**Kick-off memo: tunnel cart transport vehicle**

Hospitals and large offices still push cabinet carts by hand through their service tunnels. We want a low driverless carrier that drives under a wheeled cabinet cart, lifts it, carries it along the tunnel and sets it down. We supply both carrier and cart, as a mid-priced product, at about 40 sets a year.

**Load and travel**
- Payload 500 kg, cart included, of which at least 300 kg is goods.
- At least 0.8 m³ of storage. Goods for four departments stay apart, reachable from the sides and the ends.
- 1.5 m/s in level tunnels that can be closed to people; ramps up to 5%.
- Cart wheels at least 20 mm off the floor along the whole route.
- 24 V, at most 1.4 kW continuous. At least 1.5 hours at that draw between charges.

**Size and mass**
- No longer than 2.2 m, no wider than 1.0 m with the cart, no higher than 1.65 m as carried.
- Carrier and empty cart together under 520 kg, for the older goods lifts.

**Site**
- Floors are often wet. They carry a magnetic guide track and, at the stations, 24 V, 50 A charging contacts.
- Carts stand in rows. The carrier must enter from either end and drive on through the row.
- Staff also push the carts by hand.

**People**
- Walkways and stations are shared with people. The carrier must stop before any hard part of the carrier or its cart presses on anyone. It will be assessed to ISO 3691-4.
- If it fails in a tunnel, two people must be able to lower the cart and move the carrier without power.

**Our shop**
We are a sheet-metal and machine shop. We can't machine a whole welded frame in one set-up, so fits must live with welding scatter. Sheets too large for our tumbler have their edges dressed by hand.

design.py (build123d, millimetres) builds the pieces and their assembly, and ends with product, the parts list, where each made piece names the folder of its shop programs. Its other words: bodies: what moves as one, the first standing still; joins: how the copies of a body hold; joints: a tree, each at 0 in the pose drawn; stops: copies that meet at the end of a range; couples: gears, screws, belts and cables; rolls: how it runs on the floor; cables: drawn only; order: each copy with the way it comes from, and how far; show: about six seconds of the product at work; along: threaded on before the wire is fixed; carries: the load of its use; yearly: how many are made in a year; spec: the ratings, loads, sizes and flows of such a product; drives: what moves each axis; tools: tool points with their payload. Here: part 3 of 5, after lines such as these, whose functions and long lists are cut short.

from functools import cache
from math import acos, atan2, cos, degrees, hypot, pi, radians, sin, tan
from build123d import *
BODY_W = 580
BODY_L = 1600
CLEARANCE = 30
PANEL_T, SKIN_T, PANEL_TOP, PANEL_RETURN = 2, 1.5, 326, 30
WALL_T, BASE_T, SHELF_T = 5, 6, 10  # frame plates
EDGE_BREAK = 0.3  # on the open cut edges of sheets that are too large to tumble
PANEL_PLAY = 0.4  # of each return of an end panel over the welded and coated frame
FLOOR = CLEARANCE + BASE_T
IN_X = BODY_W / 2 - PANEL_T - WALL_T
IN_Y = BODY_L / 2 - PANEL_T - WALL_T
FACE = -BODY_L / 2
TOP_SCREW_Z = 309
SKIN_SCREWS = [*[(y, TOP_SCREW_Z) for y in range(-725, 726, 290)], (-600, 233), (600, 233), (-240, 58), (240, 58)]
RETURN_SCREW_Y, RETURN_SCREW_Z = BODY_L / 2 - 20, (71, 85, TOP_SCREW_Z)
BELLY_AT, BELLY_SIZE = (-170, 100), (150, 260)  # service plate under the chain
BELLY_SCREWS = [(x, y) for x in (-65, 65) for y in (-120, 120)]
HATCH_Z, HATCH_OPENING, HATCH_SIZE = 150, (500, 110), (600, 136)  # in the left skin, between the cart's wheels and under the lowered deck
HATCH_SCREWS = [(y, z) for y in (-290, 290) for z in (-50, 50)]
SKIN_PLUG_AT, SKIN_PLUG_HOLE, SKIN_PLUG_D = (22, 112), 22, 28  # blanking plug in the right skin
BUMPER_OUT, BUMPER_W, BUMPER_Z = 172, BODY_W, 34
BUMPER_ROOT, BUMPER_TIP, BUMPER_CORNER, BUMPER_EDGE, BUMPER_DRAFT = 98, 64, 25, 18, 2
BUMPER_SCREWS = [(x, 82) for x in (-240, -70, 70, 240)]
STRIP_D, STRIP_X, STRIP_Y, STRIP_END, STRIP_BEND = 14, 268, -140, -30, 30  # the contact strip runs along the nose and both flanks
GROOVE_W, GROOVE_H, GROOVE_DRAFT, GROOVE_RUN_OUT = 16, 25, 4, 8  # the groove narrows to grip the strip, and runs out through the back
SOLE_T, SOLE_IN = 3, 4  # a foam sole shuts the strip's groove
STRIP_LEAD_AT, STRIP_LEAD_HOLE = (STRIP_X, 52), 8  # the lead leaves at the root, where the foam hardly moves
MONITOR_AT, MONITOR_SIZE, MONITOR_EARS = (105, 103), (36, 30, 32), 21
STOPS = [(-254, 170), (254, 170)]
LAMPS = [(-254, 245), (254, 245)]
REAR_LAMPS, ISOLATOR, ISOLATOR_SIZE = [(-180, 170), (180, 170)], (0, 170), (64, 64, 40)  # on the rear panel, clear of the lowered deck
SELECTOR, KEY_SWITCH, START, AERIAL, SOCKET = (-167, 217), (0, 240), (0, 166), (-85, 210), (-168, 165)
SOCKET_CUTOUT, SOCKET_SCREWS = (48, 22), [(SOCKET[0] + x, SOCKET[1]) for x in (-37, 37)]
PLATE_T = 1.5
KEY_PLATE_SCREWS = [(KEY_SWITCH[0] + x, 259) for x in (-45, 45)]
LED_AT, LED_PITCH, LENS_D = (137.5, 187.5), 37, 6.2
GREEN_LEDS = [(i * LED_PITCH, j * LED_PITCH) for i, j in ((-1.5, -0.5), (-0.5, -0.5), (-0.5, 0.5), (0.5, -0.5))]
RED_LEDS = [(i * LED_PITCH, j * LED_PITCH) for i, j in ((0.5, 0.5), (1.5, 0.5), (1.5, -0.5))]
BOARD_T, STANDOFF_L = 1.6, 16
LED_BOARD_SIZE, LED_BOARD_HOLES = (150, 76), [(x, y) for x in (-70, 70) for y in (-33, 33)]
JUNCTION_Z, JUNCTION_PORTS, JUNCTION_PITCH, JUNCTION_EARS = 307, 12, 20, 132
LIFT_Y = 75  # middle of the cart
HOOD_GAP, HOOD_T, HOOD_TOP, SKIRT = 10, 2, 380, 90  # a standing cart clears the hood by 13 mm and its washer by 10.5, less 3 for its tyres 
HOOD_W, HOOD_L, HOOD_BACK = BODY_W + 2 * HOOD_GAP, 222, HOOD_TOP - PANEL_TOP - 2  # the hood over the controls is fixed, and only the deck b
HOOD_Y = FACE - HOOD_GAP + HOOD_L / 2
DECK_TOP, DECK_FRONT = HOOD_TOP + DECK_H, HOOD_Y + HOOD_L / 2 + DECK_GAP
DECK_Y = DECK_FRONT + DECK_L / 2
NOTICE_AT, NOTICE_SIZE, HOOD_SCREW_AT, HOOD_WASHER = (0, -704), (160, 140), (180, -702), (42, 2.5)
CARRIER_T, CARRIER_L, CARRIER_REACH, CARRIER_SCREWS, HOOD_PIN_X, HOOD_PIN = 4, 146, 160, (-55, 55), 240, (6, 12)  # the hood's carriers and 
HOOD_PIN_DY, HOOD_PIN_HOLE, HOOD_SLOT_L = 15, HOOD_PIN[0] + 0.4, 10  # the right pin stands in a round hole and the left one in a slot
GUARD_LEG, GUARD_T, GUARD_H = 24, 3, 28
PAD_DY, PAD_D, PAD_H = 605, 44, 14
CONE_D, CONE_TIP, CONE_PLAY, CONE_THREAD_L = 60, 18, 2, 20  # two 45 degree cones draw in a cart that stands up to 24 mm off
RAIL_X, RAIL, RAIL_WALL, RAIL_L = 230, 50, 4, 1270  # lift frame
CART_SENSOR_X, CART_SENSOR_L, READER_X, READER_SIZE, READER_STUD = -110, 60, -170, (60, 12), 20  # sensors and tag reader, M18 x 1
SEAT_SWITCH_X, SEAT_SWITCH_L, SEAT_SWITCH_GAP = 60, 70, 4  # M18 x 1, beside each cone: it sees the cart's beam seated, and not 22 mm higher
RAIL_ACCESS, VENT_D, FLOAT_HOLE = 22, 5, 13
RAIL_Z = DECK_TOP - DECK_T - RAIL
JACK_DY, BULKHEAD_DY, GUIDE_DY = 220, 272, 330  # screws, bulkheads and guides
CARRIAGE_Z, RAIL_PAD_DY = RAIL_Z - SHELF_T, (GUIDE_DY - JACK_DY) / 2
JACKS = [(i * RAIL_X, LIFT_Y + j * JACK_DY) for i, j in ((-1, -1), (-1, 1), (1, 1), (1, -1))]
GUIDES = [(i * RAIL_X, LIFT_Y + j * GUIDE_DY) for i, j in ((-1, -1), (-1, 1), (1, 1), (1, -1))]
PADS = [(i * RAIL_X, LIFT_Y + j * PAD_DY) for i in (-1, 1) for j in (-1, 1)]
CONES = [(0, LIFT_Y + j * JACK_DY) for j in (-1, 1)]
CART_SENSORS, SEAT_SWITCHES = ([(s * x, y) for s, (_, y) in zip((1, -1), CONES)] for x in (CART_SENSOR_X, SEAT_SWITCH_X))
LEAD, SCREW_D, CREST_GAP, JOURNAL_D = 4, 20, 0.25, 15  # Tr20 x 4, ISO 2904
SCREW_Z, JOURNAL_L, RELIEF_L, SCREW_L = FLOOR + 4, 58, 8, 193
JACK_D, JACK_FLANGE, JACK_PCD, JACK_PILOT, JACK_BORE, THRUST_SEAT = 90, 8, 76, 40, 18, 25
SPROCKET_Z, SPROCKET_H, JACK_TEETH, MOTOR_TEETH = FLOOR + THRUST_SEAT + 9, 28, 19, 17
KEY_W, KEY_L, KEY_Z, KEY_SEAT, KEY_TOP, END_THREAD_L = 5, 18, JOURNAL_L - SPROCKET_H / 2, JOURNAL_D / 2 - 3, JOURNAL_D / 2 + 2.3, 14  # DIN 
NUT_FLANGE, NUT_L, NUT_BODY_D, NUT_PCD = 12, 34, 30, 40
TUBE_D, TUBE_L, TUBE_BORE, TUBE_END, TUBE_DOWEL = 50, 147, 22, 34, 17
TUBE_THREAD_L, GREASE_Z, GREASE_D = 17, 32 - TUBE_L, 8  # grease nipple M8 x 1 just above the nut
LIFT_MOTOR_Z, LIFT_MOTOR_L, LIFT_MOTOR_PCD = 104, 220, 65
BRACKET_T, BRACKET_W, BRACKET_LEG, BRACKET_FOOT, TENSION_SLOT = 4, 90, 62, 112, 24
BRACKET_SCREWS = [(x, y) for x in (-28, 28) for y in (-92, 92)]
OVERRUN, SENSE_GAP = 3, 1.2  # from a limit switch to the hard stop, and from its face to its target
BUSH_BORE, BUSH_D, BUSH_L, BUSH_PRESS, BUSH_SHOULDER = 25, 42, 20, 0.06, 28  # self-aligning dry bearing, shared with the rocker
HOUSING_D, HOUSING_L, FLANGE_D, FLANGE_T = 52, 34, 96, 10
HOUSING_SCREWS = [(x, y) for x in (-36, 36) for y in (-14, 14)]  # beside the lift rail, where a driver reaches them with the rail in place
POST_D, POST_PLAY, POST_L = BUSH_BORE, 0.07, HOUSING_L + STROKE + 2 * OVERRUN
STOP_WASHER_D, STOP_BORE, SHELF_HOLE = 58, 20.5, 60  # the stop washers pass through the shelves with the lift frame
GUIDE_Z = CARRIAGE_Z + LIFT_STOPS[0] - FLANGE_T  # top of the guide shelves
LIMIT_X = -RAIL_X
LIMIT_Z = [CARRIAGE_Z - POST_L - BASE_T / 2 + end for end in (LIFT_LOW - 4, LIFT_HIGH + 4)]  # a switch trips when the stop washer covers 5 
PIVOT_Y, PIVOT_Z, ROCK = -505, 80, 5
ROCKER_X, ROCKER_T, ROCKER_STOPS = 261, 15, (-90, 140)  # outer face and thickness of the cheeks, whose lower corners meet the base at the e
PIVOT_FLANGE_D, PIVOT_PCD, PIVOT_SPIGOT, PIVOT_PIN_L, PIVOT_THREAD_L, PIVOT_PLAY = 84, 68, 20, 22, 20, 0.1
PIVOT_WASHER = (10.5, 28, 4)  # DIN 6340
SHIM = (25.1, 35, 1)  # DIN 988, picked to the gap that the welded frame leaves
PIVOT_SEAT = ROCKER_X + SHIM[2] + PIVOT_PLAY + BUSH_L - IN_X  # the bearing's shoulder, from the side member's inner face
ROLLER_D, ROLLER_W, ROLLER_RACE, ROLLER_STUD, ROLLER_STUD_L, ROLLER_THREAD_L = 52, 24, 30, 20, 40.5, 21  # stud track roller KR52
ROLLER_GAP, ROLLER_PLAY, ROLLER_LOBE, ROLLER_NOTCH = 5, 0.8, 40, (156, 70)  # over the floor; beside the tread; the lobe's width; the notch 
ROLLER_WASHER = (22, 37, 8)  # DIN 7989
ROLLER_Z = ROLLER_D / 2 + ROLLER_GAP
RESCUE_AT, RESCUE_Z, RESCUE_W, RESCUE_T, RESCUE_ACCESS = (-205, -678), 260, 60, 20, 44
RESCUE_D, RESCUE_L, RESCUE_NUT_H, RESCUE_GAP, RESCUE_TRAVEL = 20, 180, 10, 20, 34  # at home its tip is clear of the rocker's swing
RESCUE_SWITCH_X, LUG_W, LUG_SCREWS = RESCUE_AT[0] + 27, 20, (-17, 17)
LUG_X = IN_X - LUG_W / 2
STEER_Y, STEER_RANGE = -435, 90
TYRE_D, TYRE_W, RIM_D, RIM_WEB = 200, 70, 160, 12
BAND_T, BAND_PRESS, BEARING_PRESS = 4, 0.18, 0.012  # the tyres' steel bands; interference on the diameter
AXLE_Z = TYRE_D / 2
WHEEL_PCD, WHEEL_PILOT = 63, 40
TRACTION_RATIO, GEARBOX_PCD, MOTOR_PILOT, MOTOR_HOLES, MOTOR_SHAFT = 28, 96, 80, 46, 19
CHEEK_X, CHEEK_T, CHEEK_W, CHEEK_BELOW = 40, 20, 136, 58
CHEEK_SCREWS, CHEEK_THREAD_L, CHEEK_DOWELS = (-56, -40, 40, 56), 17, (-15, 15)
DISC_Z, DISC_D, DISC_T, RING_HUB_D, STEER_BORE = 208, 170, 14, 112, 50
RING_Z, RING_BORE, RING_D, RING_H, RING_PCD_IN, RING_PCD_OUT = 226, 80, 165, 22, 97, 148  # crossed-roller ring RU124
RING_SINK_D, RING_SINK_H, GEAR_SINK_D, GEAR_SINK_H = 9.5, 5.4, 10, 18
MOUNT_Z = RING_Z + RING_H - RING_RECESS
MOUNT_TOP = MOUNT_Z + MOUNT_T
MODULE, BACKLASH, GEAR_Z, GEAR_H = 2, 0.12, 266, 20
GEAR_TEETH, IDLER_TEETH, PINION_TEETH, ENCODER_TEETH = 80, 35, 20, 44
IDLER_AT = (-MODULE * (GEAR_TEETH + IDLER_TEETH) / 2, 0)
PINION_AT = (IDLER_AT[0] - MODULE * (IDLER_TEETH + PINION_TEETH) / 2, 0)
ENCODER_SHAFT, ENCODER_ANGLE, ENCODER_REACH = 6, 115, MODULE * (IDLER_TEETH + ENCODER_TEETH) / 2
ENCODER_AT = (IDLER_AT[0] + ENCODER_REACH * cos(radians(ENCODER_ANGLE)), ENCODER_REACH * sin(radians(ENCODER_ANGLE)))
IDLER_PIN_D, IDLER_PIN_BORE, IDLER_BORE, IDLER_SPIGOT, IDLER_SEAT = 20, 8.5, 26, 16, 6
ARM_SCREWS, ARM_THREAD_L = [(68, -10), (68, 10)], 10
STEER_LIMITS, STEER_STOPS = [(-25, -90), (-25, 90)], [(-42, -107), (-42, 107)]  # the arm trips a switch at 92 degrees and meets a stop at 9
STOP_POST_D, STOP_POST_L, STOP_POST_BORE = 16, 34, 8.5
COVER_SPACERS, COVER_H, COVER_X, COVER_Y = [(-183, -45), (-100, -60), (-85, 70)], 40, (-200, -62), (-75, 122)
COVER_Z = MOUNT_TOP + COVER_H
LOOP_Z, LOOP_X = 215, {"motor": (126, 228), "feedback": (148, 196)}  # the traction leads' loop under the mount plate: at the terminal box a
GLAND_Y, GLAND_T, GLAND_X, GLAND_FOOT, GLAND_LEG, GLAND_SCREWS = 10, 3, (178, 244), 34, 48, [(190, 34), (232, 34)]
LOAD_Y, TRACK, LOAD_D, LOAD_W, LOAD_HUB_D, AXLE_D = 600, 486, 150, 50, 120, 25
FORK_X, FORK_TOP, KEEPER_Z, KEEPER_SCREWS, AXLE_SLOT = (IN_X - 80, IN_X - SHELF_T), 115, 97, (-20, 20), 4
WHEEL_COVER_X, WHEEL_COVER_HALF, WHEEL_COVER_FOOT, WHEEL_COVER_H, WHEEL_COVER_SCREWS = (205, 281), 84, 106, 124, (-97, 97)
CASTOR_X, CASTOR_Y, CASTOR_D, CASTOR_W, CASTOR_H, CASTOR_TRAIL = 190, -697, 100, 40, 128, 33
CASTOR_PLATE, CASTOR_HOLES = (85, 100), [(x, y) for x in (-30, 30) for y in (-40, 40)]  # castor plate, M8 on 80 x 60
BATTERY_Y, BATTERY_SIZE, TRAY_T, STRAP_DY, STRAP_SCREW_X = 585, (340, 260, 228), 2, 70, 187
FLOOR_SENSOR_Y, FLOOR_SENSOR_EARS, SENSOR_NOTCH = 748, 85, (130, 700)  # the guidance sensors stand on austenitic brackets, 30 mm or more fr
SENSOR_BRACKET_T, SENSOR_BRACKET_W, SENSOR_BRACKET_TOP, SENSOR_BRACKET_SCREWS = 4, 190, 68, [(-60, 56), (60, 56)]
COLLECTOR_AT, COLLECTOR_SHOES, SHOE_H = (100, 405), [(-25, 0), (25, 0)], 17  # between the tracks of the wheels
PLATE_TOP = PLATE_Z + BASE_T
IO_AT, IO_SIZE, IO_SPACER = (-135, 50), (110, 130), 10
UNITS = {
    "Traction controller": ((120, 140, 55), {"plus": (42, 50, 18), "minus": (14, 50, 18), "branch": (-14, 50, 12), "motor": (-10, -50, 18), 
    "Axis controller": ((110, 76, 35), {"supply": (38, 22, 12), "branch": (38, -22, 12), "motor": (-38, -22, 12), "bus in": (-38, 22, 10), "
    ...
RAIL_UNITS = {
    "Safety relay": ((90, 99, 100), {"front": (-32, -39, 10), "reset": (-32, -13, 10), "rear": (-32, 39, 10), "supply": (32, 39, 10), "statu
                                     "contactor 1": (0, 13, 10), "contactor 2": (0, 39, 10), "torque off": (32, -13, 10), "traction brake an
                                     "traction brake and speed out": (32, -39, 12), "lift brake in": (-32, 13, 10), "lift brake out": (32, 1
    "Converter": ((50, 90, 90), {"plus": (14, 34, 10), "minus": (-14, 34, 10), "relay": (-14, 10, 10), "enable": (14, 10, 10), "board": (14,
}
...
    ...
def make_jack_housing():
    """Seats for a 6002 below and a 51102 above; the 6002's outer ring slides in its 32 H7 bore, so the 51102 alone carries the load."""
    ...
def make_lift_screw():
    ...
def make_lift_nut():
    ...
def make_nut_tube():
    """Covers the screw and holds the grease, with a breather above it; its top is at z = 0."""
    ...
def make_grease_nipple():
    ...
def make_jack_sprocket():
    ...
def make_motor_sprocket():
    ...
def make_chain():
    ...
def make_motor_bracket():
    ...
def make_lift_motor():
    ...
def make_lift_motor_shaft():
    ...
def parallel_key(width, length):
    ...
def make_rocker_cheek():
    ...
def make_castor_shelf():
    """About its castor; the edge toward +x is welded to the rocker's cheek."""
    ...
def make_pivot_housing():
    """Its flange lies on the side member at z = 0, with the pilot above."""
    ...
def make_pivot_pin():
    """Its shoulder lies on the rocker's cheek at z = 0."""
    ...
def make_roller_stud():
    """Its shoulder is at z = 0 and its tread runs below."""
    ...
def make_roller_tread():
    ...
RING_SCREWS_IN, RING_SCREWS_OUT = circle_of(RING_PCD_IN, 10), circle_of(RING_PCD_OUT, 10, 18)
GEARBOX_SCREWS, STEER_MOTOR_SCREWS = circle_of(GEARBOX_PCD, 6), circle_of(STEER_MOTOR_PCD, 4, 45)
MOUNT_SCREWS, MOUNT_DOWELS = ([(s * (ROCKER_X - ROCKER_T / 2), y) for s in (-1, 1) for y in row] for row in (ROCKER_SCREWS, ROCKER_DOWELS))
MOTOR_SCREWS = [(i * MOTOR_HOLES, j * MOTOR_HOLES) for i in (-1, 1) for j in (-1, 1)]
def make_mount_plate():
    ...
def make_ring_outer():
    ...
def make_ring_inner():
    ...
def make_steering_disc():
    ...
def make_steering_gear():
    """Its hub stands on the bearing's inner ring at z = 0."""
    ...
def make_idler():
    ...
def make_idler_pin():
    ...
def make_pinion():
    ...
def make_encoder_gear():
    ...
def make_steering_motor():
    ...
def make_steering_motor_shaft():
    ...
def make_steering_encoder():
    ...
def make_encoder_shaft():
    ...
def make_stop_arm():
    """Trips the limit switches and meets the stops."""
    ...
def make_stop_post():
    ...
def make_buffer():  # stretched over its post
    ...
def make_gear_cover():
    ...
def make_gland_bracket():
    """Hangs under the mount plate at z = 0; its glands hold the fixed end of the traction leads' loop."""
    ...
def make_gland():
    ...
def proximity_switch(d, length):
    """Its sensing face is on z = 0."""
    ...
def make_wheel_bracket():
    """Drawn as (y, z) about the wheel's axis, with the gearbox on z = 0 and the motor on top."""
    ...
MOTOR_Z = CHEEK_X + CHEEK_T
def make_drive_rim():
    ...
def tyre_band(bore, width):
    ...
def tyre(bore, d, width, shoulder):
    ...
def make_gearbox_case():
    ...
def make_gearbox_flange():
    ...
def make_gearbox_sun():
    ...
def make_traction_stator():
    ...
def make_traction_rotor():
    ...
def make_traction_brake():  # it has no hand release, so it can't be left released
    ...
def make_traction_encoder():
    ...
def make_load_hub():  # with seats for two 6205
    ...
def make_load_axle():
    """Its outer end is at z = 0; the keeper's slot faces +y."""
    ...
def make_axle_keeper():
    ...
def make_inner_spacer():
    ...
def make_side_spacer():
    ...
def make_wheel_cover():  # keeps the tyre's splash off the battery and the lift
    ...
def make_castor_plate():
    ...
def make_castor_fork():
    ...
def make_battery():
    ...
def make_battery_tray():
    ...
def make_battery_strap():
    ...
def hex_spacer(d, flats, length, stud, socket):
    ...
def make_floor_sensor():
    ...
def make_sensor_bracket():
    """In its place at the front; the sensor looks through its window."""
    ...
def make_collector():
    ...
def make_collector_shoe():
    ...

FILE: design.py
def straight_tube(w, h, wall, length):
    """Along x, about its middle."""
    with BuildPart() as part:
        extrude(box_section(w, h, wall, Plane.YZ), length / 2, both=True)
    return part.part


def make_lifting_rail():
    with BuildPart() as part:
        add(straight_tube(*CART_TUBE, RIM_L - 2 * CART_TUBE[0]))
        bolts = [(y, 0) for x, y in CAB_BOLTS if x > 0]
        boss(PASS[8], 0, CART_TUBE[1], bolts, CUT)
        boss(NUT_ACCESS, -CART_TUBE[1], 0, bolts, CUT)
    return part.part

def make_socket_beam():
    (w, h), t = SOCKET_BEAM, SOCKET_T
    half = (w - t) / 2
    with BuildPart() as part:
        extrude(folded(Plane.YZ, [(-half, h), (-half, t / 2), (half, t / 2), (half, h)], t), RAIL_X - CART_TUBE[0] / 2, both=True)
        revolve(half_section((0, 0), (CONE_D + 2 * SOCKET_LEAD, 0), (CONE_D, SOCKET_LEAD), (CONE_D, t), (0, t)), Axis.Z, mode=CUT)
    return part.part


def make_outrigger():
    with BuildPart() as part:
        add(straight_tube(*CART_TUBE, OUTRIGGER_X[1] - OUTRIGGER_X[0]))
        boss(VENT_D, -CART_TUBE[1] / 2, 0, mode=CUT)
    return part.part


def make_leg():
    with BuildPart() as part:
        extrude(box_section(*LEG_SIZE, LEG_WALL), RIM_Z - LEG_Z - SHELF_T)
        with Locations(*[facing((LEG_VENT[0], s * LEG_SIZE[1] / 2, LEG_VENT[1] - LEG_Z - SHELF_T), AFT) for s in (-1, 1)]):
            Cylinder(LEG_VENT_D / 2, 3 * LEG_WALL, mode=CUT)
    return part.part


def make_leg_plug():
    return snap_in(LEG_VENT_D, LEG_WALL, 9, 1.5)


def make_leg_cap():
    with BuildPart() as part:
        with BuildSketch():
            RectangleRounded(*[size - 2 * LEG_WALL - 0.2 for size in LEG_SIZE], LEG_WALL)
        extrude(amount=LEG_WALL)
    return part.part


def make_foot_plate():
    with BuildPart() as part:
        with BuildSketch():
            RectangleRounded(*LEG_SIZE, 1.5 * LEG_WALL)
            holes(10, CART_CASTOR_HOLES)
        extrude(amount=SHELF_T)
    return part.part


def bow(d, span, out):
    """A rod bent to a U, standing on z = 0."""
    with BuildPart() as part:
        with BuildLine():
            FilletPolyline((-span / 2, 0, 0), (-span / 2, 0, out), (span / 2, 0, out), (span / 2, 0, 0), radius=ROD_BEND)
        with BuildSketch():
            with Locations((-span / 2, 0)):
                Circle(d / 2)
        sweep()
    return part.part


def make_fender():
    return bow(FENDER_D, FENDER_SPAN, FENDER_OUT)


def make_handle():
    with BuildPart() as part:
        add(bow(HANDLE_D, HANDLE_SPAN, HANDLE_OUT))
        tap(5, HANDLE_THREAD_L, [(-HANDLE_SPAN / 2, 0), (HANDLE_SPAN / 2, 0)], 0, down=False)
    return part.part


def make_cart_tag():
    with BuildPart() as part:
        Box(30, 36, TAG_H, align=HIGH)
        fillet(part.edges().filter_by(Axis.Z), 4)
        boss(PASS[4], -TAG_H, 0, mode=CUT)
        boss(10, -TAG_H, -12, mode=CUT)
    return part.part


def make_corner_post():
    """The outer faces look toward +x and -y; the latches' bolts enter the other two."""
    inward = LATCH_BOLT_DEPTH - BAR / 2
    with BuildPart() as part:
        extrude(box_section(BAR, BAR, BAR_WALL), POST_H)
        with Locations(facing((-BAR / 2, inward, LATCH_Z - POST_Z), LEFT), facing((-inward, BAR / 2, LATCH_Z - POST_Z), AFT)):
            Cylinder(LATCH_KEEP / 2, 2 * BAR_WALL + 1, mode=CUT)
    return part.part


def make_door_stop():
    with BuildPart() as part:
        with BuildSketch():
            Rectangle(*DOOR_STOP_SIZE, align=(Align.MAX, Align.CENTER))
        extrude(amount=DOOR_STOP_T)
    return part.part


def make_mullion():
    return straight_tube(BAR, BAR, BAR_WALL, POST_H - BAR - SILL_H)


def make_end_sill():
    return straight_tube(BAR, SILL_H, BAR_WALL, CAB_W - 2 * BAR)


def make_side_sill():
    with BuildPart() as part:
        add(straight_tube(BAR, SILL_H, BAR_WALL, CAB_L - 2 * BAR))
        with Locations(facing((SILL_PLUG[0], 0, SILL_PLUG[1] - POST_Z - SILL_H / 2), FORE)):
            Cylinder(LEG_VENT_D / 2, BAR, align=LOW, mode=CUT)
    return part.part


def make_sill_plug():
    return snap_in(LEG_VENT_D, BAR_WALL, 9, 1.5)


def make_end_head():
    with BuildPart() as part:
        add(straight_tube(BAR, BAR, HEAD_WALL, CAB_W - 2 * BAR))
        with Locations(*[facing((x, 0, 0), AFT) for x in HANDLE_SCREWS]):
            Cylinder(PASS[5] / 2, BAR, align=HIGH, mode=CUT)
            Cylinder(SCREW_ACCESS / 2, BAR, align=LOW, mode=CUT)
    return part.part


def make_side_head():
    return straight_tube(BAR, BAR, BAR_WALL, CAB_L - 2 * BAR)


def make_roof(edge=EDGE_BREAK):
    with BuildPart() as part:
        with BuildSketch():
            RectangleRounded(CAB_W, CAB_L, 1.5 * BAR_WALL)
        extrude(amount=CAB_T)
        break_edges(part, CAB_T, edge)
    return part.part


def make_cabinet_floor(edge=EDGE_BREAK):
    with BuildPart() as part:
        with BuildSketch():
            RectangleRounded(CAB_W, CAB_L, 1.5 * BAR_WALL)
            holes(PASS[8], CAB_BOLTS)
        extrude(amount=CAB_T)
        break_edges(part, CAB_T, edge)
    return part.part


def partition(width):
    with BuildPart() as part:
        with BuildSketch():
            Rectangle(width, POST_H, align=(Align.CENTER, Align.MIN))
        extrude(amount=CAB_T / 2, both=True)
    return part.part


def make_long_partition():
    return partition(CAB_L - 2 * BAR)


def make_short_partition():
    return partition((CAB_W - CAB_T) / 2 - BAR)


def door(width, hand, edge):
    """Its face is on z = 0; the latch and the notch for the hand lie toward +x (hand 1) or -x (hand -1)."""
    with BuildPart() as part:
        add(pan(width, DOOR_H, DOOR_DEPTH, CAB_T))
        block((hand * (width / 2 - NOTCH[0]), hand * width), (DOOR_H / 2 - NOTCH[1], DOOR_H), (-2 * DOOR_DEPTH, 1), CUT)
        break_edges(part, CAB_T, edge, relief=DOOR_DEPTH)
        with BuildSketch():
            with Locations((hand * (width / 2 - LATCH_IN), LATCH_Z - DOOR_Z - DOOR_H / 2)):
                RectangleRounded(*LATCH_HOLE, 1)
        extrude(amount=-CAB_T, mode=CUT)
    return part.part


def make_end_door_right(edge=EDGE_BREAK):
    return door(END_DOOR_W, 1, edge)


def make_end_door_left(edge=EDGE_BREAK):
    return door(END_DOOR_W, -1, edge)


def make_side_door_right(edge=EDGE_BREAK):
    return door(SIDE_DOOR_W, 1, edge)


def make_side_door_left(edge=EDGE_BREAK):
    return door(SIDE_DOOR_W, -1, edge)


def hinge_leaf(side):
    """One leaf of a piano hinge whose pin lies along y; the leaf on the frame (side -1) holds the pin."""
    step = HINGE_L / KNUCKLES
    with BuildPart() as part:
        block((0, side * DOOR_GAP / 2), (-HINGE_L / 2, HINGE_L / 2), (-DOOR_DEPTH - KNUCKLE_D / 2, -KNUCKLE_D / 2 - 0.3))
        for k in range(side > 0, KNUCKLES, 2):
            y = -HINGE_L / 2 + (k + 0.5) * step
            with Locations(facing((0, y, 0), AFT)):
                Cylinder(KNUCKLE_D / 2, step - 0.2)
            block((0, side * DOOR_GAP / 2), (y - step / 2 + 0.1, y + step / 2 - 0.1), (-KNUCKLE_D, -1.2))
        with Locations(facing((0, 0, 0), AFT)):
            Cylinder(1.05 if side > 0 else 1, HINGE_L - 0.2, mode=CUT if side > 0 else Mode.ADD)
    return part.part


def make_latch_case():
    """A flush slam latch whose bolt points to +x. It snaps into the door from behind."""
    w, h = LATCH_HOLE
    with BuildPart() as part:
        with BuildSketch(Plane.XY.offset(2)):
            RectangleRounded(w, h, 1)
        extrude(amount=-30)
        with BuildSketch(Plane.XY.offset(-CAB_T)):
            RectangleRounded(w + 6, h + 6, 2)
        extrude(amount=-2)
        with BuildSketch(Plane.YZ):  # barbs
            Polygon((-h / 2 - 0.5, 0), (h / 2 + 0.5, 0), (h / 2, 2), (-h / 2, 2), align=None)
        extrude(amount=8, both=True)
        block((-20, 20), (-13, 13), (-26, 2), CUT)
        with Locations(facing((0, 0, -LATCH_BOLT_DEPTH), RIGHT)):
            Cylinder(4.05, w, align=LOW, mode=CUT)
    return part.part


def make_latch_slide():
    tip, back = LATCH_IN + DOOR_GAP + LATCH_BITE, -LATCH_BOLT_DEPTH - 4
    with BuildPart() as part:
        block((LATCH_THROW - 20, 20), (-12.95, 12.95), (-26, 1))
        block((LATCH_THROW - 16, 15), (-10, 10), (-10, 1), CUT)
        with Locations(facing((20, 0, -LATCH_BOLT_DEPTH), RIGHT)):
            Cylinder(4, tip - 20, align=LOW)
        with BuildSketch(Plane.XZ):  # the bevel that rides over the post as the door is pushed shut
            Polygon((tip - LATCH_BITE - 1, back - 1), (tip, back - 1), (tip, back + LATCH_BITE), align=None)
        extrude(amount=5, both=True, mode=CUT)
    return part.part


# ================================================================ Standard parts

def headed_screw(d, length, head, socket):
    """Its bearing face is on z = 0 and its shank points to -z."""
    top = head[-1][1]
    with BuildPart() as part:
        revolve(half_section((0, -length), (d, -length, 0.1 * d), *head, (0, top)), Axis.Z)
        with BuildSketch(Plane.XY.offset(top)):
            RegularPolygon(socket / 2, 6, major_radius=False)
        extrude(amount=-0.35 * d, mode=CUT)
    return part.part


@cache
def cap_screw(d, length):
    head, socket = {3: (5.5, 2.5), 4: (7, 3), 5: (8.5, 4), 6: (10, 5), 8: (13, 6), 10: (16, 8)}[d]
    return headed_screw(d, length, [(d, 0), (head, 0), (head, d, 0.1 * d)], socket)


@cache
def button_screw(d, length):
    head, height, socket = {4: (7.6, 2.2, 2.5), 5: (9.5, 2.75, 3), 6: (10.5, 3.3, 4), 8: (14, 4.4, 5)}[d]
    return headed_screw(d, length, [(d, 0), (head, 0), (head, 0.15 * height), (0.8 * head, 0.65 * height), (0.45 * head, height)], socket)


@cache
def countersunk_screw(d, length):
    return headed_screw(d, length, [(d, -0.62 * d), (2.24 * d, 0)], 2 * d / 3)


def tapping_screw(d, length):
    return headed_screw(d, length, [(d, 0), (8, 0), (8, 2), (5.2, 3.5)], 3)


@cache
def nut(d, flats, height):
    with BuildPart() as part:
        with BuildSketch():
            RegularPolygon(flats / 2, 6, major_radius=False)
            holes(d, [(0, 0)])
        extrude(amount=height)
    return part.part


def hexagon_screw(d, length, flats, height):
    with BuildPart() as part:
        revolve(half_section((0, -length), (d, -length, 0.6), (d, 0), (0, 0)), Axis.Z)
        with BuildSketch():
            RegularPolygon(flats / 2, 6, major_radius=False)
        extrude(amount=height)
    return part.part


def lock_nut(d, flats, height, top):
    with BuildPart() as part:
        add(nut(d, flats, height))
        add(Pos(0, 0, height) * ring(d, 0.95 * flats, top - height))
    return part.part


def set_screw(d, length):
    return headed_screw(d, length, [(d, 0)], d / 2)


def dowel(d, length):
    with BuildPart() as part:
        revolve(half_section((0, 0), (d, 0, 0.1 * d), (d, length, 0.1 * d), (0, length)), Axis.Z)
    return part.part


# ================================================================ Places

ENDS = [Rot(0, 0, 0), Rot(0, 0, 180)]  # front, rear
DRIVE = Pos(0, STEER_Y)
WHEEL = DRIVE * facing((0, 0, AXLE_Z), RIGHT)
IDLER_TURN = meshed(0, GEAR_TEETH, 180, IDLER_TEETH)
PINION = DRIVE * Pos(*PINION_AT) * Rot(0, 0, meshed(IDLER_TURN, IDLER_TEETH, 180, PINION_TEETH))
ENCODER = DRIVE * Pos(*ENCODER_AT) * Rot(0, 0, meshed(IDLER_TURN, IDLER_TEETH, ENCODER_ANGLE, ENCODER_TEETH))
FLANKS = [Rot(0, 0, 180), Rot(0, 0, 0)]  # left, right
PIVOTS = [Pos(0, PIVOT_Y) * flank * facing((0, 0, PIVOT_Z), RIGHT) for flank in FLANKS]  # z points outward
ROLLERS = [DRIVE * flank * facing((ROCKER_X - ROCKER_T - ROLLER_WASHER[2], 0, ROLLER_Z), RIGHT) for flank in FLANKS]  # z points outward
CARRIERS = [Pos(0, HOOD_SCREW_AT[1]) * flank for flank in FLANKS]
OUTWARD = [Pos(x, y) * Rot(0, 0, 0 if y > LIFT_Y else 180) for x, y in JACKS]  # +y points from each jack to its guide
LOADS = [Pos(0, LOAD_Y) * flank for flank in FLANKS]
LOAD_HUBS = [at * facing((TRACK / 2, 0, LOAD_D / 2), RIGHT) for at in LOADS]
CASTORS = [Pos(s * CASTOR_X, CASTOR_Y, CASTOR_H) * Rot(0, 0, 180) for s in (-1, 1)]
CASTOR_WHEELS = [at * facing((0, -CASTOR_TRAIL, CASTOR_D / 2 - CASTOR_H), RIGHT) for at in CASTORS]
BUMPER = Pos(0, FACE - SHELF_T, BUMPER_Z) * Rot(-BUMPER_DRAFT, 0, 0)
STRIP = BUMPER * Pos(0, STRIP_Y, GROOVE_H - STRIP_D / 2)
LED_BOARD_BACK = STANDOFF_L + BOARD_T
LIMIT_L, LIMIT_Y, STEER_LIMIT_Z = 35, LIFT_Y - GUIDE_DY + STOP_WASHER_D / 2 + SENSE_GAP, GEAR_Z + GEAR_H - SENSE_GAP
RESCUE_SWITCH, SEAT_SWITCH_Z = (RESCUE_SWITCH_X, RESCUE_AT[1], RESCUE_Z - RESCUE_NUT_H + SENSE_GAP), RIM_Z - SEAT_SWITCH_GAP
RAIL_UNIT_Z, IO_Z = PLATE_TOP + 3.5, PLATE_TOP + IO_SPACER

CART = Pos(0, LIFT_Y)
CORNERS = [(1, -1), (1, 1), (-1, 1), (-1, -1)]  # front right, and on anticlockwise
LEGS = [CART * Pos(i * LEG_X, j * LEG_Y) for i, j in CORNERS]
SWIVELS = [at * Pos(0, 0, LEG_Z) * Rot(0, 0, 90 - 90 * j) for at, (_, j) in zip(LEGS, CORNERS)]
CART_WHEELS = [at * facing((0, -CART_TRAIL, CART_WHEEL_D / 2 - CART_CASTOR_H), RIGHT) for at in SWIVELS]
LOCKS = [at * facing((0, 0, LOCK_Z), AFT) for at in SWIVELS]
END_WALLS = [CART * Rot(0, 0, turn) * Pos(0, -CAB_L / 2) for turn in (0, 180)]
SIDE_WALLS = [CART * Rot(0, 0, turn) * Pos(0, -CAB_W / 2) for turn in (90, 270)]
DOORS = [(wall * facing((0, 0, 0), FORE), width, hand) for walls, width in ((END_WALLS, END_DOOR_W), (SIDE_WALLS, SIDE_DOOR_W)) for hand in (1, -1) for wall in walls]
DOOR_NAMES = [f"{kind} door {hand}-{k}" for kind in ("End", "Side") for hand in ("right", "left") for k in (1, 2)]
LEAVES = [face * Pos(hand * (BAR / 2 + DOOR_GAP + width / 2), DOOR_Z + DOOR_H / 2) for face, width, hand in DOORS]
HINGES = [face * Pos(hand * (BAR + DOOR_GAP) / 2, DOOR_Z + DOOR_H / 2, KNUCKLE_D / 2) * Rot(0, 0, 90 - 90 * hand) for face, width, hand in DOORS]
LATCHES = [face * Pos(hand * (BAR / 2 + DOOR_GAP + width - LATCH_IN), LATCH_Z) * Rot(0, 0, 90 - 90 * hand) for face, width, hand in DOORS]


def front(at=(0, 0), out=0):
    """A place on the front face, `out` before it."""
    return facing((at[0], FACE - out, at[1]), FORE)


def behind(at, depth):
    return facing((at[0], FACE + depth, at[1]), AFT)


def spots(points, z, way=UP):
    return [facing((x, y, z), way) for x, y in points]


def put_at(places, shape):
    return [place * shape for place in places]


def both_ends(places):
    return [end * place for end in ENDS for place in places]


def unit_places(name):
    return spots((UNITS | RAIL_UNITS)[name][2], PLATE_TOP if name in UNITS else RAIL_UNIT_Z)


if __name__ == "__main__":
    inner_wall = both_ends([front(out=IN_Y + FACE)])
    stops, lamps = both_ends([front(at) for at in STOPS]), [front(at) for at in LAMPS] + [ENDS[1] * front(at) for at in REAR_LAMPS]
    load_bearings = [hub * Pos(0, 0, z) for hub in LOAD_HUBS for z in (-LOAD_W / 2, LOAD_W / 2 - 15)]
    spacer_l = make_side_spacer().bounding_box().size.Z
    rim_mid, head_z = RIM_Z + CART_TUBE[1] / 2, POST_Z + POST_H - BAR / 2
    rim_x, rim_y = RIM_W / 2 - CART_TUBE[0] / 2, RIM_L / 2 - CART_TUBE[0] / 2
    corner_in = RIM_CUT / 2 + CART_TUBE[0] / 2 * cos(pi / 4)
    tags = [(i * rim_x, LIFT_Y + j * TAG_Y) for i, j in CORNERS]
    skin_out, gear_top = BODY_W / 2 - PANEL_T + SKIN_T, GEAR_Z + GEAR_H
    cheek_in, stop_washer_z, rail_top = ROCKER_X - ROCKER_T, CARRIAGE_Z - POST_L - BASE_T, RAIL_Z + RAIL
    rescue_washer_z, rescue_top = RESCUE_Z - RESCUE_NUT_H - BASE_T, RESCUE_Z + RESCUE_T

    assembly = Compound(children=[
        Pos(0, 0, CLEARANCE) * make_base_plate(),  # Base plate-1
        *put_at([facing((x, 0, 0), RIGHT) for x in (-IN_X - WALL_T, IN_X)], make_side_member()),  # Side member
        *put_at(inner_wall, make_bumper_beam()),  # Bumper beam
        *put_at(inner_wall, make_end_bar()),  # End bar
        *put_at([facing((0, y, 0), FORE) for y in (LIFT_Y - BULKHEAD_DY, LIFT_Y + BULKHEAD_DY + WALL_T)], make_bulkhead()),  # Bulkhead
        *put_at([Pos(x, y, GUIDE_Z - SHELF_T / 2) * Rot(180 * (y > LIFT_Y), 180 * (x < 0), 0) for x, y in GUIDES], make_guide_shelf()),  # Guide shelf
        *put_at([at * facing((x, 0, 0), RIGHT) for at in LOADS for x in FORK_X], make_fork_plate()),  # Fork plate
        *put_at([Pos(s * LUG_X, RESCUE_AT[1], RESCUE_Z - SHELF_T) for s in (-1, 1)], make_rescue_lug()),  # Rescue lug

        front() * make_front_panel(),  # Front panel-1
        ENDS[1] * front() * make_rear_panel(),  # Rear panel-1
        *put_at(both_ends([facing((s * (BODY_W / 2 + PANEL_PLAY), -RETURN_SCREW_Y, z), (s, 0, 0)) for s in (-1, 1) for z in RETURN_SCREW_Z]), button_screw(5, 8)),  # Panel screw
        facing((skin_out - SKIN_T, 0, 0), RIGHT) * make_side_skin(),  # Side skin-1
        facing((skin_out, *SKIN_PLUG_AT), RIGHT) * make_skin_plug(),  # Skin plug-1
        facing((-skin_out, 0, 0), RIGHT) * make_hatch_skin(),  # Hatch skin-1
        facing((-skin_out, LIFT_Y, HATCH_Z), LEFT) * make_service_hatch(),  # Service hatch-1
        *put_at([facing((-skin_out - SKIN_T, y, z), LEFT) for y, z in about((LIFT_Y, HATCH_Z), HATCH_SCREWS)], button_screw(5, 8)),  # Hatch screw
        *put_at([facing((s * skin_out, y, z), (s, 0, 0)) for s in (-1, 1) for y, z in SKIN_SCREWS], button_screw(5, 8)),  # Skin screw
        Pos(*BELLY_AT, CLEARANCE - PANEL_T) * make_belly_plate(),  # Belly plate-1
        *put_at(spots(about(BELLY_AT, BELLY_SCREWS), CLEARANCE - PANEL_T, DOWN), button_screw(5, 8)),  # Belly screw
        front() * make_control_plate(),  # Control plate-1
        front() * make_key_plate(),  # Key plate-1
        *put_at([front(at, PLATE_T) for at in KEY_PLATE_SCREWS], button_screw(4, 12)),  # Key plate screw
        *put_at([behind(at, PANEL_T) for at in KEY_PLATE_SCREWS], lock_nut(4, 7, 3.2, 5)),  # Key plate nut
        ENDS[1] * front(ISOLATOR) * make_isolator_knob(),  # Isolator knob-1
        ENDS[1] * front(ISOLATOR, -PANEL_T) * make_isolator(),  # Isolator-1
        *put_at(stops, make_stop_collar()),  # Stop collar
        *put_at(stops, make_stop_button()),  # Stop button
        *put_at([at * Pos(0, 0, -PANEL_T) for at in stops], make_contact_block()),  # Contact block
        *put_at(lamps, make_lamp_bezel()),  # Lamp bezel
        *put_at(lamps, make_lamp_lens()),  # Lamp lens
        front(SELECTOR, PLATE_T) * make_selector(),  # Selector-1
        front(SELECTOR, PLATE_T) * make_selector_key(),  # Selector key-1
        front(KEY_SWITCH, PLATE_T) * make_key_switch(),  # Key switch-1
        front(START, PLATE_T) * make_start_switch(),  # Start switch-1
        *put_at([at * Pos(0, 0, -PANEL_T) for at in lamps] + [front(at, -PANEL_T) for at in (SELECTOR, KEY_SWITCH, START)], make_ring_nut()),  # Ring nut
        front(AERIAL) * make_aerial(),  # Aerial-1
        behind(AERIAL, PANEL_T) * nut(12, 18, 6),  # Aerial nut-1
        front(SOCKET, PLATE_T) * make_pendant_socket(),  # Pendant socket-1
        *put_at([front(at, PLATE_T + 3) for at in SOCKET_SCREWS], button_screw(4, 12)),  # Socket screw
        *put_at([behind(at, PANEL_T) for at in SOCKET_SCREWS], lock_nut(4, 7, 3.2, 5)),  # Socket nut
        *put_at([front(at, PLATE_T) for at in about(LED_AT, GREEN_LEDS)], make_lens()),  # Green lens
        *put_at([front(at, PLATE_T) for at in about(LED_AT, RED_LEDS)], make_lens()),  # Red lens
        *put_at([behind(at, 0) for at in about(LED_AT, LED_BOARD_HOLES)], ring(3, 4.2, STANDOFF_L)),  # Standoff
        front(LED_AT, -LED_BOARD_BACK) * make_indicator_board(),  # Indicator board-1
        *put_at([behind(at, LED_BOARD_BACK) for at in about(LED_AT, LED_BOARD_HOLES)], cap_screw(3, 6)),  # Indicator screw
        *put_at(both_ends([behind((0, JUNCTION_Z), PANEL_T + WALL_T)]), make_junction_box()),  # Junction box
        *put_at(both_ends([behind((s * JUNCTION_EARS, JUNCTION_Z), PANEL_T + WALL_T + 4) for s in (-1, 1)]), cap_screw(4, 8)),  # Junction screw
        *put_at(both_ends([behind(MONITOR_AT, PANEL_T + WALL_T)]), make_strip_monitor()),  # Strip monitor
        *put_at(both_ends([behind((MONITOR_AT[0], MONITOR_AT[1] + s * MONITOR_EARS), PANEL_T + WALL_T + 4) for s in (-1, 1)]), cap_screw(4, 8)),  # Monitor screw
        *put_at(both_ends([behind(STRIP_LEAD_AT, PANEL_T + WALL_T)]), make_lead_bush()),  # Lead bush
        *put_at(both_ends([front()]), make_bumper_plate()),  # Bumper plate
        *put_at(both_ends([BUMPER]), make_bumper()),  # Bumper
        *put_at(both_ends([STRIP]), make_contact_strip()),  # Contact strip
        *put_at(both_ends([BUMPER * Pos(0, 0, -SOLE_T)]), make_bumper_sole()),  # Bumper sole
        *put_at(both_ends([behind(at, PANEL_T + WALL_T) for at in BUMPER_SCREWS]), cap_screw(8, 16)),  # Bumper screw

        *put_at(LOAD_HUBS, make_load_hub()),  # Load hub
        *put_at(LOAD_HUBS, tyre_band(LOAD_HUB_D, LOAD_W)),  # Load band
        *put_at(LOAD_HUBS, tyre(LOAD_HUB_D + 2 * BAND_T, LOAD_D, LOAD_W, 4)),  # Load tyre
        *put_at(load_bearings, ring(33.7, 52, 15)),  # Wheel bearing outer
        *put_at(load_bearings, ring(AXLE_D, 33.6, 15)),  # Wheel bearing inner
        *put_at([hub * Pos(0, 0, 15 - LOAD_W / 2) for hub in LOAD_HUBS], make_inner_spacer()),  # Inner spacer
        *put_at([hub * Pos(0, 0, z) for hub in LOAD_HUBS for z in (-LOAD_W / 2 - spacer_l, LOAD_W / 2)], make_side_spacer()),  # Side spacer
        *put_at([hub * Pos(0, 0, z) for hub in LOAD_HUBS for z in (-LOAD_W / 2 - spacer_l - SHIM[2], LOAD_W / 2 + spacer_l)] + [at * Pos(0, 0, ROCKER_X) for at in PIVOTS], ring(*SHIM)),  # Shim
        *put_at([at * facing((IN_X, 0, LOAD_D / 2), LEFT) * Rot(0, 0, 180) for at in LOADS], make_load_axle()),  # Load axle
        *put_at([at * facing((FORK_X[0] - WALL_T, 0, 0), RIGHT) for at in LOADS], make_axle_keeper()),  # Axle keeper
        *put_at([at * facing((FORK_X[0] - WALL_T, y, KEEPER_Z), LEFT) for at in LOADS for y in KEEPER_SCREWS], cap_screw(6, 14)),  # Keeper screw
        *put_at([at * Pos(0, 0, FLOOR) for at in LOADS], make_wheel_cover()),  # Wheel cover
        *put_at([at * Pos(TRACK / 2, y, FLOOR + PANEL_T) for at in LOADS for y in WHEEL_COVER_SCREWS], cap_screw(5, 8)),  # Wheel cover screw

        *put_at(spots(GUIDES, GUIDE_Z), make_guide_housing()),  # Guide housing

        *put_at(spots(GUIDES, GUIDE_Z + FLANGE_T - BUSH_L - 1) + [at * Pos(0, 0, IN_X + PIVOT_SEAT - BUSH_L) for at in PIVOTS], make_dry_bearing()),  # Dry bearing
        *put_at(spots([p for at in GUIDES for p in about(at, HOUSING_SCREWS)], GUIDE_Z + FLANGE_T), cap_screw(8, 20)),  # Housing screw
        *put_at(spots(GUIDES, CARRIAGE_Z), make_guide_post()),  # Guide post
        *put_at(spots(GUIDES, stop_washer_z) + spots([RESCUE_AT], rescue_washer_z), make_stop_washer()),  # Stop washer
        *put_at([at for k in (1, 2) for at in spots(GUIDES, stop_washer_z - 10 * k)], nut(20, 30, 10)),  # Post nut

        *put_at([at * Pos(0, 0, IN_X) for at in PIVOTS], make_pivot_housing()),  # Pivot housing
        *put_at([at * spot for at in PIVOTS for spot in spots(circle_of(PIVOT_PCD, 4, 45), IN_X - FLANGE_T, DOWN)], cap_screw(6, 14)),  # Pivot housing screw
        *put_at([at * Pos(0, 0, ROCKER_X) for at in PIVOTS], make_pivot_pin()),  # Pivot pin
        *put_at([at * facing((0, 0, cheek_in), DOWN) for at in PIVOTS], ring(*PIVOT_WASHER)),  # Pivot washer
        *put_at([at * facing((0, 0, cheek_in - PIVOT_WASHER[2]), DOWN) for at in PIVOTS], cap_screw(10, 20)),  # Pivot screw
        *put_at([facing((x, 0, 0), RIGHT) for x in (-ROCKER_X, cheek_in)], make_rocker_cheek()),  # Rocker cheek
        *put_at([Pos(0, CASTOR_Y) * flank * Pos(CASTOR_X, 0, CASTOR_H) for flank in FLANKS], make_castor_shelf()),  # Castor shelf
        *put_at(CASTORS, make_castor_plate()),  # Castor plate
        *put_at(CASTORS, make_castor_fork()),  # Castor fork
        *put_at(CASTOR_WHEELS, tyre(10.1, CASTOR_D, CASTOR_W, 5)),  # Castor wheel
        *put_at([at * spot for at in CASTORS for spot in spots(CASTOR_HOLES, -5, DOWN)], cap_screw(8, 16)),  # Castor screw
        *put_at(ROLLERS, make_roller_stud()),  # Roller stud
        *put_at([at * Pos(0, 0, -ROLLER_PLAY - ROLLER_W) for at in ROLLERS], make_roller_tread()),  # Roller tread
        *put_at(ROLLERS, ring(*ROLLER_WASHER)),  # Roller washer
        *put_at([at * Pos(0, 0, ROLLER_WASHER[2] + ROCKER_T) for at in ROLLERS], nut(ROLLER_STUD, 30, 10)),  # Roller nut
        Pos(0, RESCUE_AT[1], RESCUE_Z + RESCUE_T / 2) * make_rescue_beam(),  # Rescue beam-1
        *put_at([Pos(s * LUG_X, RESCUE_AT[1] + y, rescue_top) for s in (-1, 1) for y in LUG_SCREWS], cap_screw(8, 30)),  # Beam screw
        Pos(*RESCUE_AT, CASTOR_H + SHELF_T + RESCUE_GAP + RESCUE_L) * hexagon_screw(RESCUE_D, RESCUE_L, 30, 12.5),  # Rescue screw-1
        *put_at([Pos(*RESCUE_AT, z - RESCUE_NUT_H) for z in (RESCUE_Z, rescue_washer_z)], nut(RESCUE_D, 30, RESCUE_NUT_H)),  # Rescue nut
        facing(RESCUE_SWITCH, DOWN) * proximity_switch(12, LIMIT_L),  # Rescue switch-1
        DRIVE * Pos(0, 0, MOUNT_Z) * make_mount_plate(),  # Mount plate-1
        *put_at([DRIVE * at for at in spots(MOUNT_DOWELS, MOUNT_Z - 10)], dowel(DOWEL_D, 20)),  # Mount dowel
        *put_at([DRIVE * at for at in spots(MOUNT_SCREWS, MOUNT_TOP)], cap_screw(8, 30)),  # Mount screw
        DRIVE * Pos(0, 0, RING_Z) * make_ring_outer(),  # Slewing ring outer-1
        DRIVE * Pos(0, 0, RING_Z) * make_ring_inner(),  # Slewing ring inner-1
        *put_at([DRIVE * at for at in spots(RING_SCREWS_OUT, RING_Z + RING_SINK_H, DOWN)], cap_screw(5, 25)),  # Ring screw
        DRIVE * Pos(0, 0, DISC_Z) * make_steering_disc(),  # Steering disc-1
        DRIVE * Pos(0, 0, RING_Z + RING_H) * make_steering_gear(),  # Steering gear-1
        *put_at([DRIVE * at for at in spots(RING_SCREWS_IN, gear_top - GEAR_SINK_H)], cap_screw(5, 50)),  # Gear screw
        DRIVE * Pos(0, 0, gear_top) * make_stop_arm(),  # Stop arm-1
        *put_at([DRIVE * at for at in spots(ARM_SCREWS, gear_top + WALL_T)], cap_screw(5, 12)),  # Arm screw
        DRIVE * Pos(*IDLER_AT, MOUNT_TOP) * make_idler_pin(),  # Idler pin-1
        DRIVE * Pos(*IDLER_AT, GEAR_Z) * Rot(0, 0, IDLER_TURN) * make_idler(),  # Idler-1
        DRIVE * Pos(*IDLER_AT, GEAR_Z) * sleeve(IDLER_PIN_D, IDLER_BORE + BUSH_PRESS, GEAR_H),  # Idler bush-1
        DRIVE * Pos(*IDLER_AT, gear_top + 0.3) * ring(8.4, 24, 2),  # Idler washer-1
        DRIVE * Pos(*IDLER_AT, gear_top + 2.3) * cap_screw(8, 45),  # Idler screw-1
        DRIVE * Pos(*PINION_AT, MOUNT_Z) * make_steering_motor(),  # Steering motor-1
        PINION * Pos(0, 0, MOUNT_Z) * make_steering_motor_shaft(),  # Steering motor shaft-1
        *put_at([DRIVE * at for at in spots(about(PINION_AT, STEER_MOTOR_SCREWS), MOUNT_TOP)], cap_screw(5, 25)),  # Steering motor screw
        PINION * Pos(0, 0, GEAR_Z) * make_pinion(),  # Pinion-1
        DRIVE * Pos(*ENCODER_AT, MOUNT_Z) * make_steering_encoder(),  # Steering encoder-1
        ENCODER * Pos(0, 0, MOUNT_Z) * make_encoder_shaft(),  # Encoder shaft-1
        DRIVE * Pos(*ENCODER_AT, MOUNT_TOP) * nut(12, 18, 6),  # Encoder nut-1
        ENCODER * Pos(0, 0, GEAR_Z + 2) * make_encoder_gear(),  # Encoder gear-1
        ENCODER * facing((12.5, 0, GEAR_Z + 17), RIGHT) * set_screw(4, 10),  # Set screw-1
        *put_at([DRIVE * at for at in spots(STEER_STOPS, MOUNT_TOP)], make_stop_post()),  # Stop post
        *put_at([DRIVE * at for at in spots(STEER_STOPS, MOUNT_TOP)], make_buffer()),  # Buffer
        *put_at([DRIVE * at for at in spots(STEER_STOPS, MOUNT_TOP + STOP_POST_L)], cap_screw(8, 45)),  # Stop screw
        *put_at([DRIVE * at for at in spots(COVER_SPACERS, MOUNT_TOP)], hex_spacer(5, 8, COVER_H, 8, 11)),  # Cover spacer
        DRIVE * Pos(0, 0, COVER_Z) * make_gear_cover(),  # Gear cover-1
        *put_at([DRIVE * at for at in spots(COVER_SPACERS, COVER_Z + PANEL_T)], cap_screw(5, 10)),  # Cover screw
        DRIVE * Pos(0, 0, MOUNT_Z) * make_gland_bracket(),  # Gland bracket-1
        *put_at([DRIVE * at for at in spots(GLAND_SCREWS, MOUNT_Z - GLAND_T, DOWN)], cap_screw(5, 12)),  # Gland bracket screw
        *put_at([DRIVE * facing((x, GLAND_Y, LOOP_Z), FORE) for _, x in LOOP_X.values()], make_gland()),  # Gland
        *put_at([DRIVE * facing((x, GLAND_Y + GLAND_T, LOOP_Z), AFT) for _, x in LOOP_X.values()], nut(20, 26, 6)),  # Gland nut
        *put_at([DRIVE * at for at in spots(STEER_LIMITS, STEER_LIMIT_Z)] + [facing((LIMIT_X, LIMIT_Y, z), FORE) for z in LIMIT_Z], proximity_switch(12, LIMIT_L)),  # Limit switch
        *put_at([DRIVE * at for at in spots(STEER_LIMITS, MOUNT_TOP)] + [facing((LIMIT_X, LIFT_Y - BULKHEAD_DY - WALL_T, z), FORE) for z in LIMIT_Z] + spots([RESCUE_SWITCH[:2]], rescue_top), nut(12, 18, 6)),  # Switch nut
        WHEEL * Pos(0, 0, CHEEK_X) * make_wheel_bracket(),  # Wheel bracket-1
        *put_at([DRIVE * Pos(CHEEK_X + CHEEK_T / 2, y, DISC_Z - 10) for y in CHEEK_DOWELS], dowel(DOWEL_D, 20)),  # Bracket dowel
        *put_at([DRIVE * Pos(CHEEK_X + CHEEK_T / 2, y, DISC_Z + DISC_T - SINK_H[8]) for y in CHEEK_SCREWS], cap_screw(8, 20)),  # Bracket screw
        WHEEL * make_gearbox_case(),  # Gearbox case-1
        WHEEL * make_gearbox_flange(),  # Gearbox flange-1
        WHEEL * make_gearbox_sun(),  # Gearbox sun-1
        *put_at([WHEEL * at for at in spots(GEARBOX_SCREWS, MOTOR_Z - SINK_H[6])], cap_screw(6, 25)),  # Gearbox screw
        WHEEL * make_traction_stator(),  # Traction stator-1
        WHEEL * make_traction_rotor(),  # Traction rotor-1
        WHEEL * make_traction_brake(),  # Traction brake-1
        WHEEL * make_traction_encoder(),  # Traction encoder-1
        WHEEL * Pos(MOTOR_SHAFT / 2 - 3.5, 0, 32) * parallel_key(6, 25),  # Motor key-1
        *put_at([WHEEL * Pos(*at, MOTOR_Z + 10) for at in MOTOR_SCREWS], cap_screw(8, 25)),  # Motor screw
        WHEEL * make_drive_rim(),  # Drive rim-1
        WHEEL * tyre_band(RIM_D, TYRE_W),  # Drive band-1
        WHEEL * tyre(RIM_D + 2 * BAND_T, TYRE_D, TYRE_W, 6),  # Drive tyre-1
        *put_at([WHEEL * at for at in spots(circle_of(WHEEL_PCD, 6), -TYRE_W / 2, DOWN)], cap_screw(8, 25)),  # Rim screw

        *put_at(spots(JACKS, FLOOR), make_jack_housing()),  # Jack housing
        *put_at(spots([p for at in JACKS for p in about(at, circle_of(JACK_PCD, 4, 45))], FLOOR + JACK_FLANGE), cap_screw(6, 14)),  # Jack screw
        *put_at(spots(JACKS, SCREW_Z), ring(20.5, 32, 9)),  # Jack bearing outer
        *put_at(spots(JACKS, SCREW_Z), ring(JOURNAL_D, 20.4, 9)),  # Jack bearing inner
        *put_at(spots(JACKS, FLOOR + THRUST_SEAT), ring(16, 28, 6)),  # Thrust seat
        *put_at(spots(JACKS, FLOOR + THRUST_SEAT + 6), ring(JOURNAL_D, 28, 3)),  # Thrust washer
        *put_at(spots(JACKS, SCREW_Z), make_lift_screw()),  # Lift screw
        *put_at(spots(JACKS, SPROCKET_Z), make_jack_sprocket()),  # Jack sprocket
        Pos(0, LIFT_Y, SPROCKET_Z) * make_motor_sprocket(),  # Motor sprocket-1
        *put_at([at * Pos(KEY_SEAT, 0) for at in (*spots(JACKS, SCREW_Z + KEY_Z), Pos(0, LIFT_Y, SPROCKET_Z + SPROCKET_H / 2), PINION * Pos(0, 0, GEAR_Z + GEAR_H / 2))], parallel_key(KEY_W, KEY_L)),  # Key
        *put_at([*spots(JACKS, SCREW_Z, DOWN), facing((0, LIFT_Y, SPROCKET_Z), DOWN), PINION * Pos(0, 0, gear_top)], ring(6.4, 17, 3)),  # End washer
        *put_at([*spots(JACKS, SCREW_Z - 3, DOWN), facing((0, LIFT_Y, SPROCKET_Z - 3), DOWN), PINION * Pos(0, 0, gear_top + 3)], cap_screw(6, 12)),  # End screw
        Pos(0, 0, SPROCKET_Z) * make_chain(),  # Chain-1
        Pos(0, LIFT_Y, FLOOR) * make_motor_bracket(),  # Motor bracket-1
        *put_at(spots(about((0, LIFT_Y), BRACKET_SCREWS), FLOOR + BRACKET_T), ring(*WASHERS[6])),  # Tension washer
        *put_at(spots(about((0, LIFT_Y), BRACKET_SCREWS), FLOOR + BRACKET_T + WASHERS[6][2]), cap_screw(6, 12)),  # Tension screw
        facing((0, LIFT_Y, LIFT_MOTOR_Z), DOWN) * make_lift_motor(),  # Lift motor-1
        facing((0, LIFT_Y, LIFT_MOTOR_Z), DOWN) * make_lift_motor_shaft(),  # Lift motor shaft-1
        *put_at(spots(about((0, LIFT_Y), circle_of(LIFT_MOTOR_PCD, 4, 45)), LIFT_MOTOR_Z - BRACKET_T, DOWN), cap_screw(6, 16)),  # Lift motor screw
        *put_at(spots(JACKS, CARRIAGE_Z - TUBE_L - NUT_FLANGE), make_lift_nut()),  # Lift nut
        *put_at([at * Pos(0, 0, CARRIAGE_Z) for at in OUTWARD], make_nut_tube()),  # Nut tube
        *put_at([at * facing((0, -TUBE_D / 2, CARRIAGE_Z + GREASE_Z), FORE) for at in OUTWARD], make_grease_nipple()),  # Grease nipple
        *put_at(spots([p for at in JACKS for p in about(at, circle_of(NUT_PCD, 4, 45))], CARRIAGE_Z - TUBE_L - NUT_FLANGE, DOWN), cap_screw(5, 20)),  # Nut screw
        *put_at([at * Pos(0, TUBE_DOWEL, CARRIAGE_Z - 11) for at in OUTWARD], dowel(DOWEL_D, 20)),  # Tube dowel
        *put_at([at * Pos(0, RAIL_PAD_DY, CARRIAGE_Z) for at in OUTWARD], make_rail_pad()),  # Rail pad
        *put_at([Pos(s * RAIL_X, LIFT_Y, RAIL_Z + RAIL / 2) * Rot(0, 0, 90 - 90 * s) for s in (-1, 1)], make_lift_rail()),  # Lift rail
        *put_at([facing((i * RAIL_X, LIFT_Y + j * RAIL_L / 2, RAIL_Z + RAIL / 2), (0, j, 0)) for j in (-1, 1) for i in (-1, 1)], make_rail_plug()),  # Rail plug
        *put_at([Pos(*at, RAIL_Z + RAIL / 2) * end for at, end in zip(CONES, ENDS)], make_lift_cross_tube()),  # Lift cross tube
        *put_at(spots(CONES, rail_top), make_centring_cone()),  # Centring cone
        *put_at(spots(CONES, rail_top - RAIL_WALL, DOWN), cap_screw(10, 20)),  # Cone screw
        *put_at(spots(PADS, rail_top - RAIL_WALL, DOWN), nut(6, 11, 5)),  # Weld nut
        *put_at(spots(JACKS + GUIDES, RAIL_Z + RAIL_WALL), ring(*WASHERS[10])),  # Rail washer
        *put_at(spots(JACKS + GUIDES, RAIL_Z + RAIL_WALL + WASHERS[10][2]), cap_screw(10, 30)),  # Rail screw
        *put_at(spots(CART_SENSORS, DECK_TOP - 1), proximity_switch(18, CART_SENSOR_L)),  # Cart sensor
        *put_at(spots(SEAT_SWITCHES, SEAT_SWITCH_Z), proximity_switch(18, SEAT_SWITCH_L)),  # Seat switch
        *put_at(spots(CART_SENSORS + SEAT_SWITCHES, RAIL_Z, DOWN) + spots([(READER_X, LIFT_Y)], rail_top, DOWN), nut(18, 24, 4)),  # Sensor nut
        Pos(READER_X, LIFT_Y, DECK_TOP) * make_tag_reader(),  # Tag reader-1
        Pos(0, DECK_Y, DECK_TOP) * make_deck(),  # Deck-1
        *put_at(CARRIERS, make_hood_carrier()),  # Hood carrier
        *put_at([at * facing((IN_X - CARRIER_T, y, TOP_SCREW_Z), LEFT) for at in CARRIERS for y in CARRIER_SCREWS], cap_screw(5, 8)),  # Carrier screw
        Pos(0, HOOD_Y, HOOD_TOP) * make_hood(),  # Hood-1
        *put_at([at * facing((HOOD_PIN_X, s * HOOD_PIN_DY, HOOD_TOP - HOOD_T), DOWN) for at, s in zip(CARRIERS, (1, -1))], make_hood_pin()),  # Hood pin
        Pos(*NOTICE_AT, HOOD_TOP) * make_notice_plate(),  # Notice plate-1
        Pos(*HOOD_SCREW_AT, HOOD_TOP) * make_hood_washer(),  # Hood washer-1
        Pos(*HOOD_SCREW_AT, HOOD_TOP + HOOD_WASHER[1] - 0.1) * countersunk_screw(6, 12),  # Hood screw-1
        *put_at([Pos(i * (HOOD_W / 2 + GUARD_T), j * (BODY_L / 2 + HOOD_GAP + GUARD_T), HOOD_TOP - SKIRT) * Rot(0, 0, 90 + 90 * k) for k, (i, j) in enumerate(CORNERS)], make_corner_guard()),  # Corner guard
        *put_at(spots(PADS, DECK_TOP), make_deck_pad()),  # Deck pad
        *put_at(spots(PADS, DECK_TOP + PAD_H - 0.1), countersunk_screw(6, 30)),  # Pad screw

        Pos(0, BATTERY_Y, FLOOR) * make_battery_tray(),  # Battery tray-1
        Pos(0, BATTERY_Y, FLOOR + TRAY_T) * make_battery(),  # Battery-1
        *put_at([Pos(0, BATTERY_Y + s * STRAP_DY, FLOOR + TRAY_T) for s in (-1, 1)], make_battery_strap()),  # Battery strap
        *put_at([Pos(i * STRAP_SCREW_X, BATTERY_Y + j * STRAP_DY, FLOOR + 2 * TRAY_T) for i, j in CORNERS], cap_screw(6, 10)),  # Strap screw
        *put_at(ENDS, make_sensor_bracket()),  # Sensor bracket
        *put_at(both_ends([behind(at, PANEL_T + WALL_T + SENSOR_BRACKET_T) for at in SENSOR_BRACKET_SCREWS]), cap_screw(5, 8)),  # Sensor bracket screw
        *put_at(both_ends([Pos(0, -FLOOR_SENSOR_Y, FLOOR)]), make_floor_sensor()),  # Floor sensor
        *put_at(both_ends([Pos(s * FLOOR_SENSOR_EARS, -FLOOR_SENSOR_Y, FLOOR + 4) for s in (-1, 1)]), cap_screw(5, 10)),  # Sensor screw
        Pos(*COLLECTOR_AT, FLOOR) * make_collector(),  # Collector-1
        *put_at(spots(about(COLLECTOR_AT, COLLECTOR_SHOES), CLEARANCE), make_collector_shoe()),  # Collector shoe
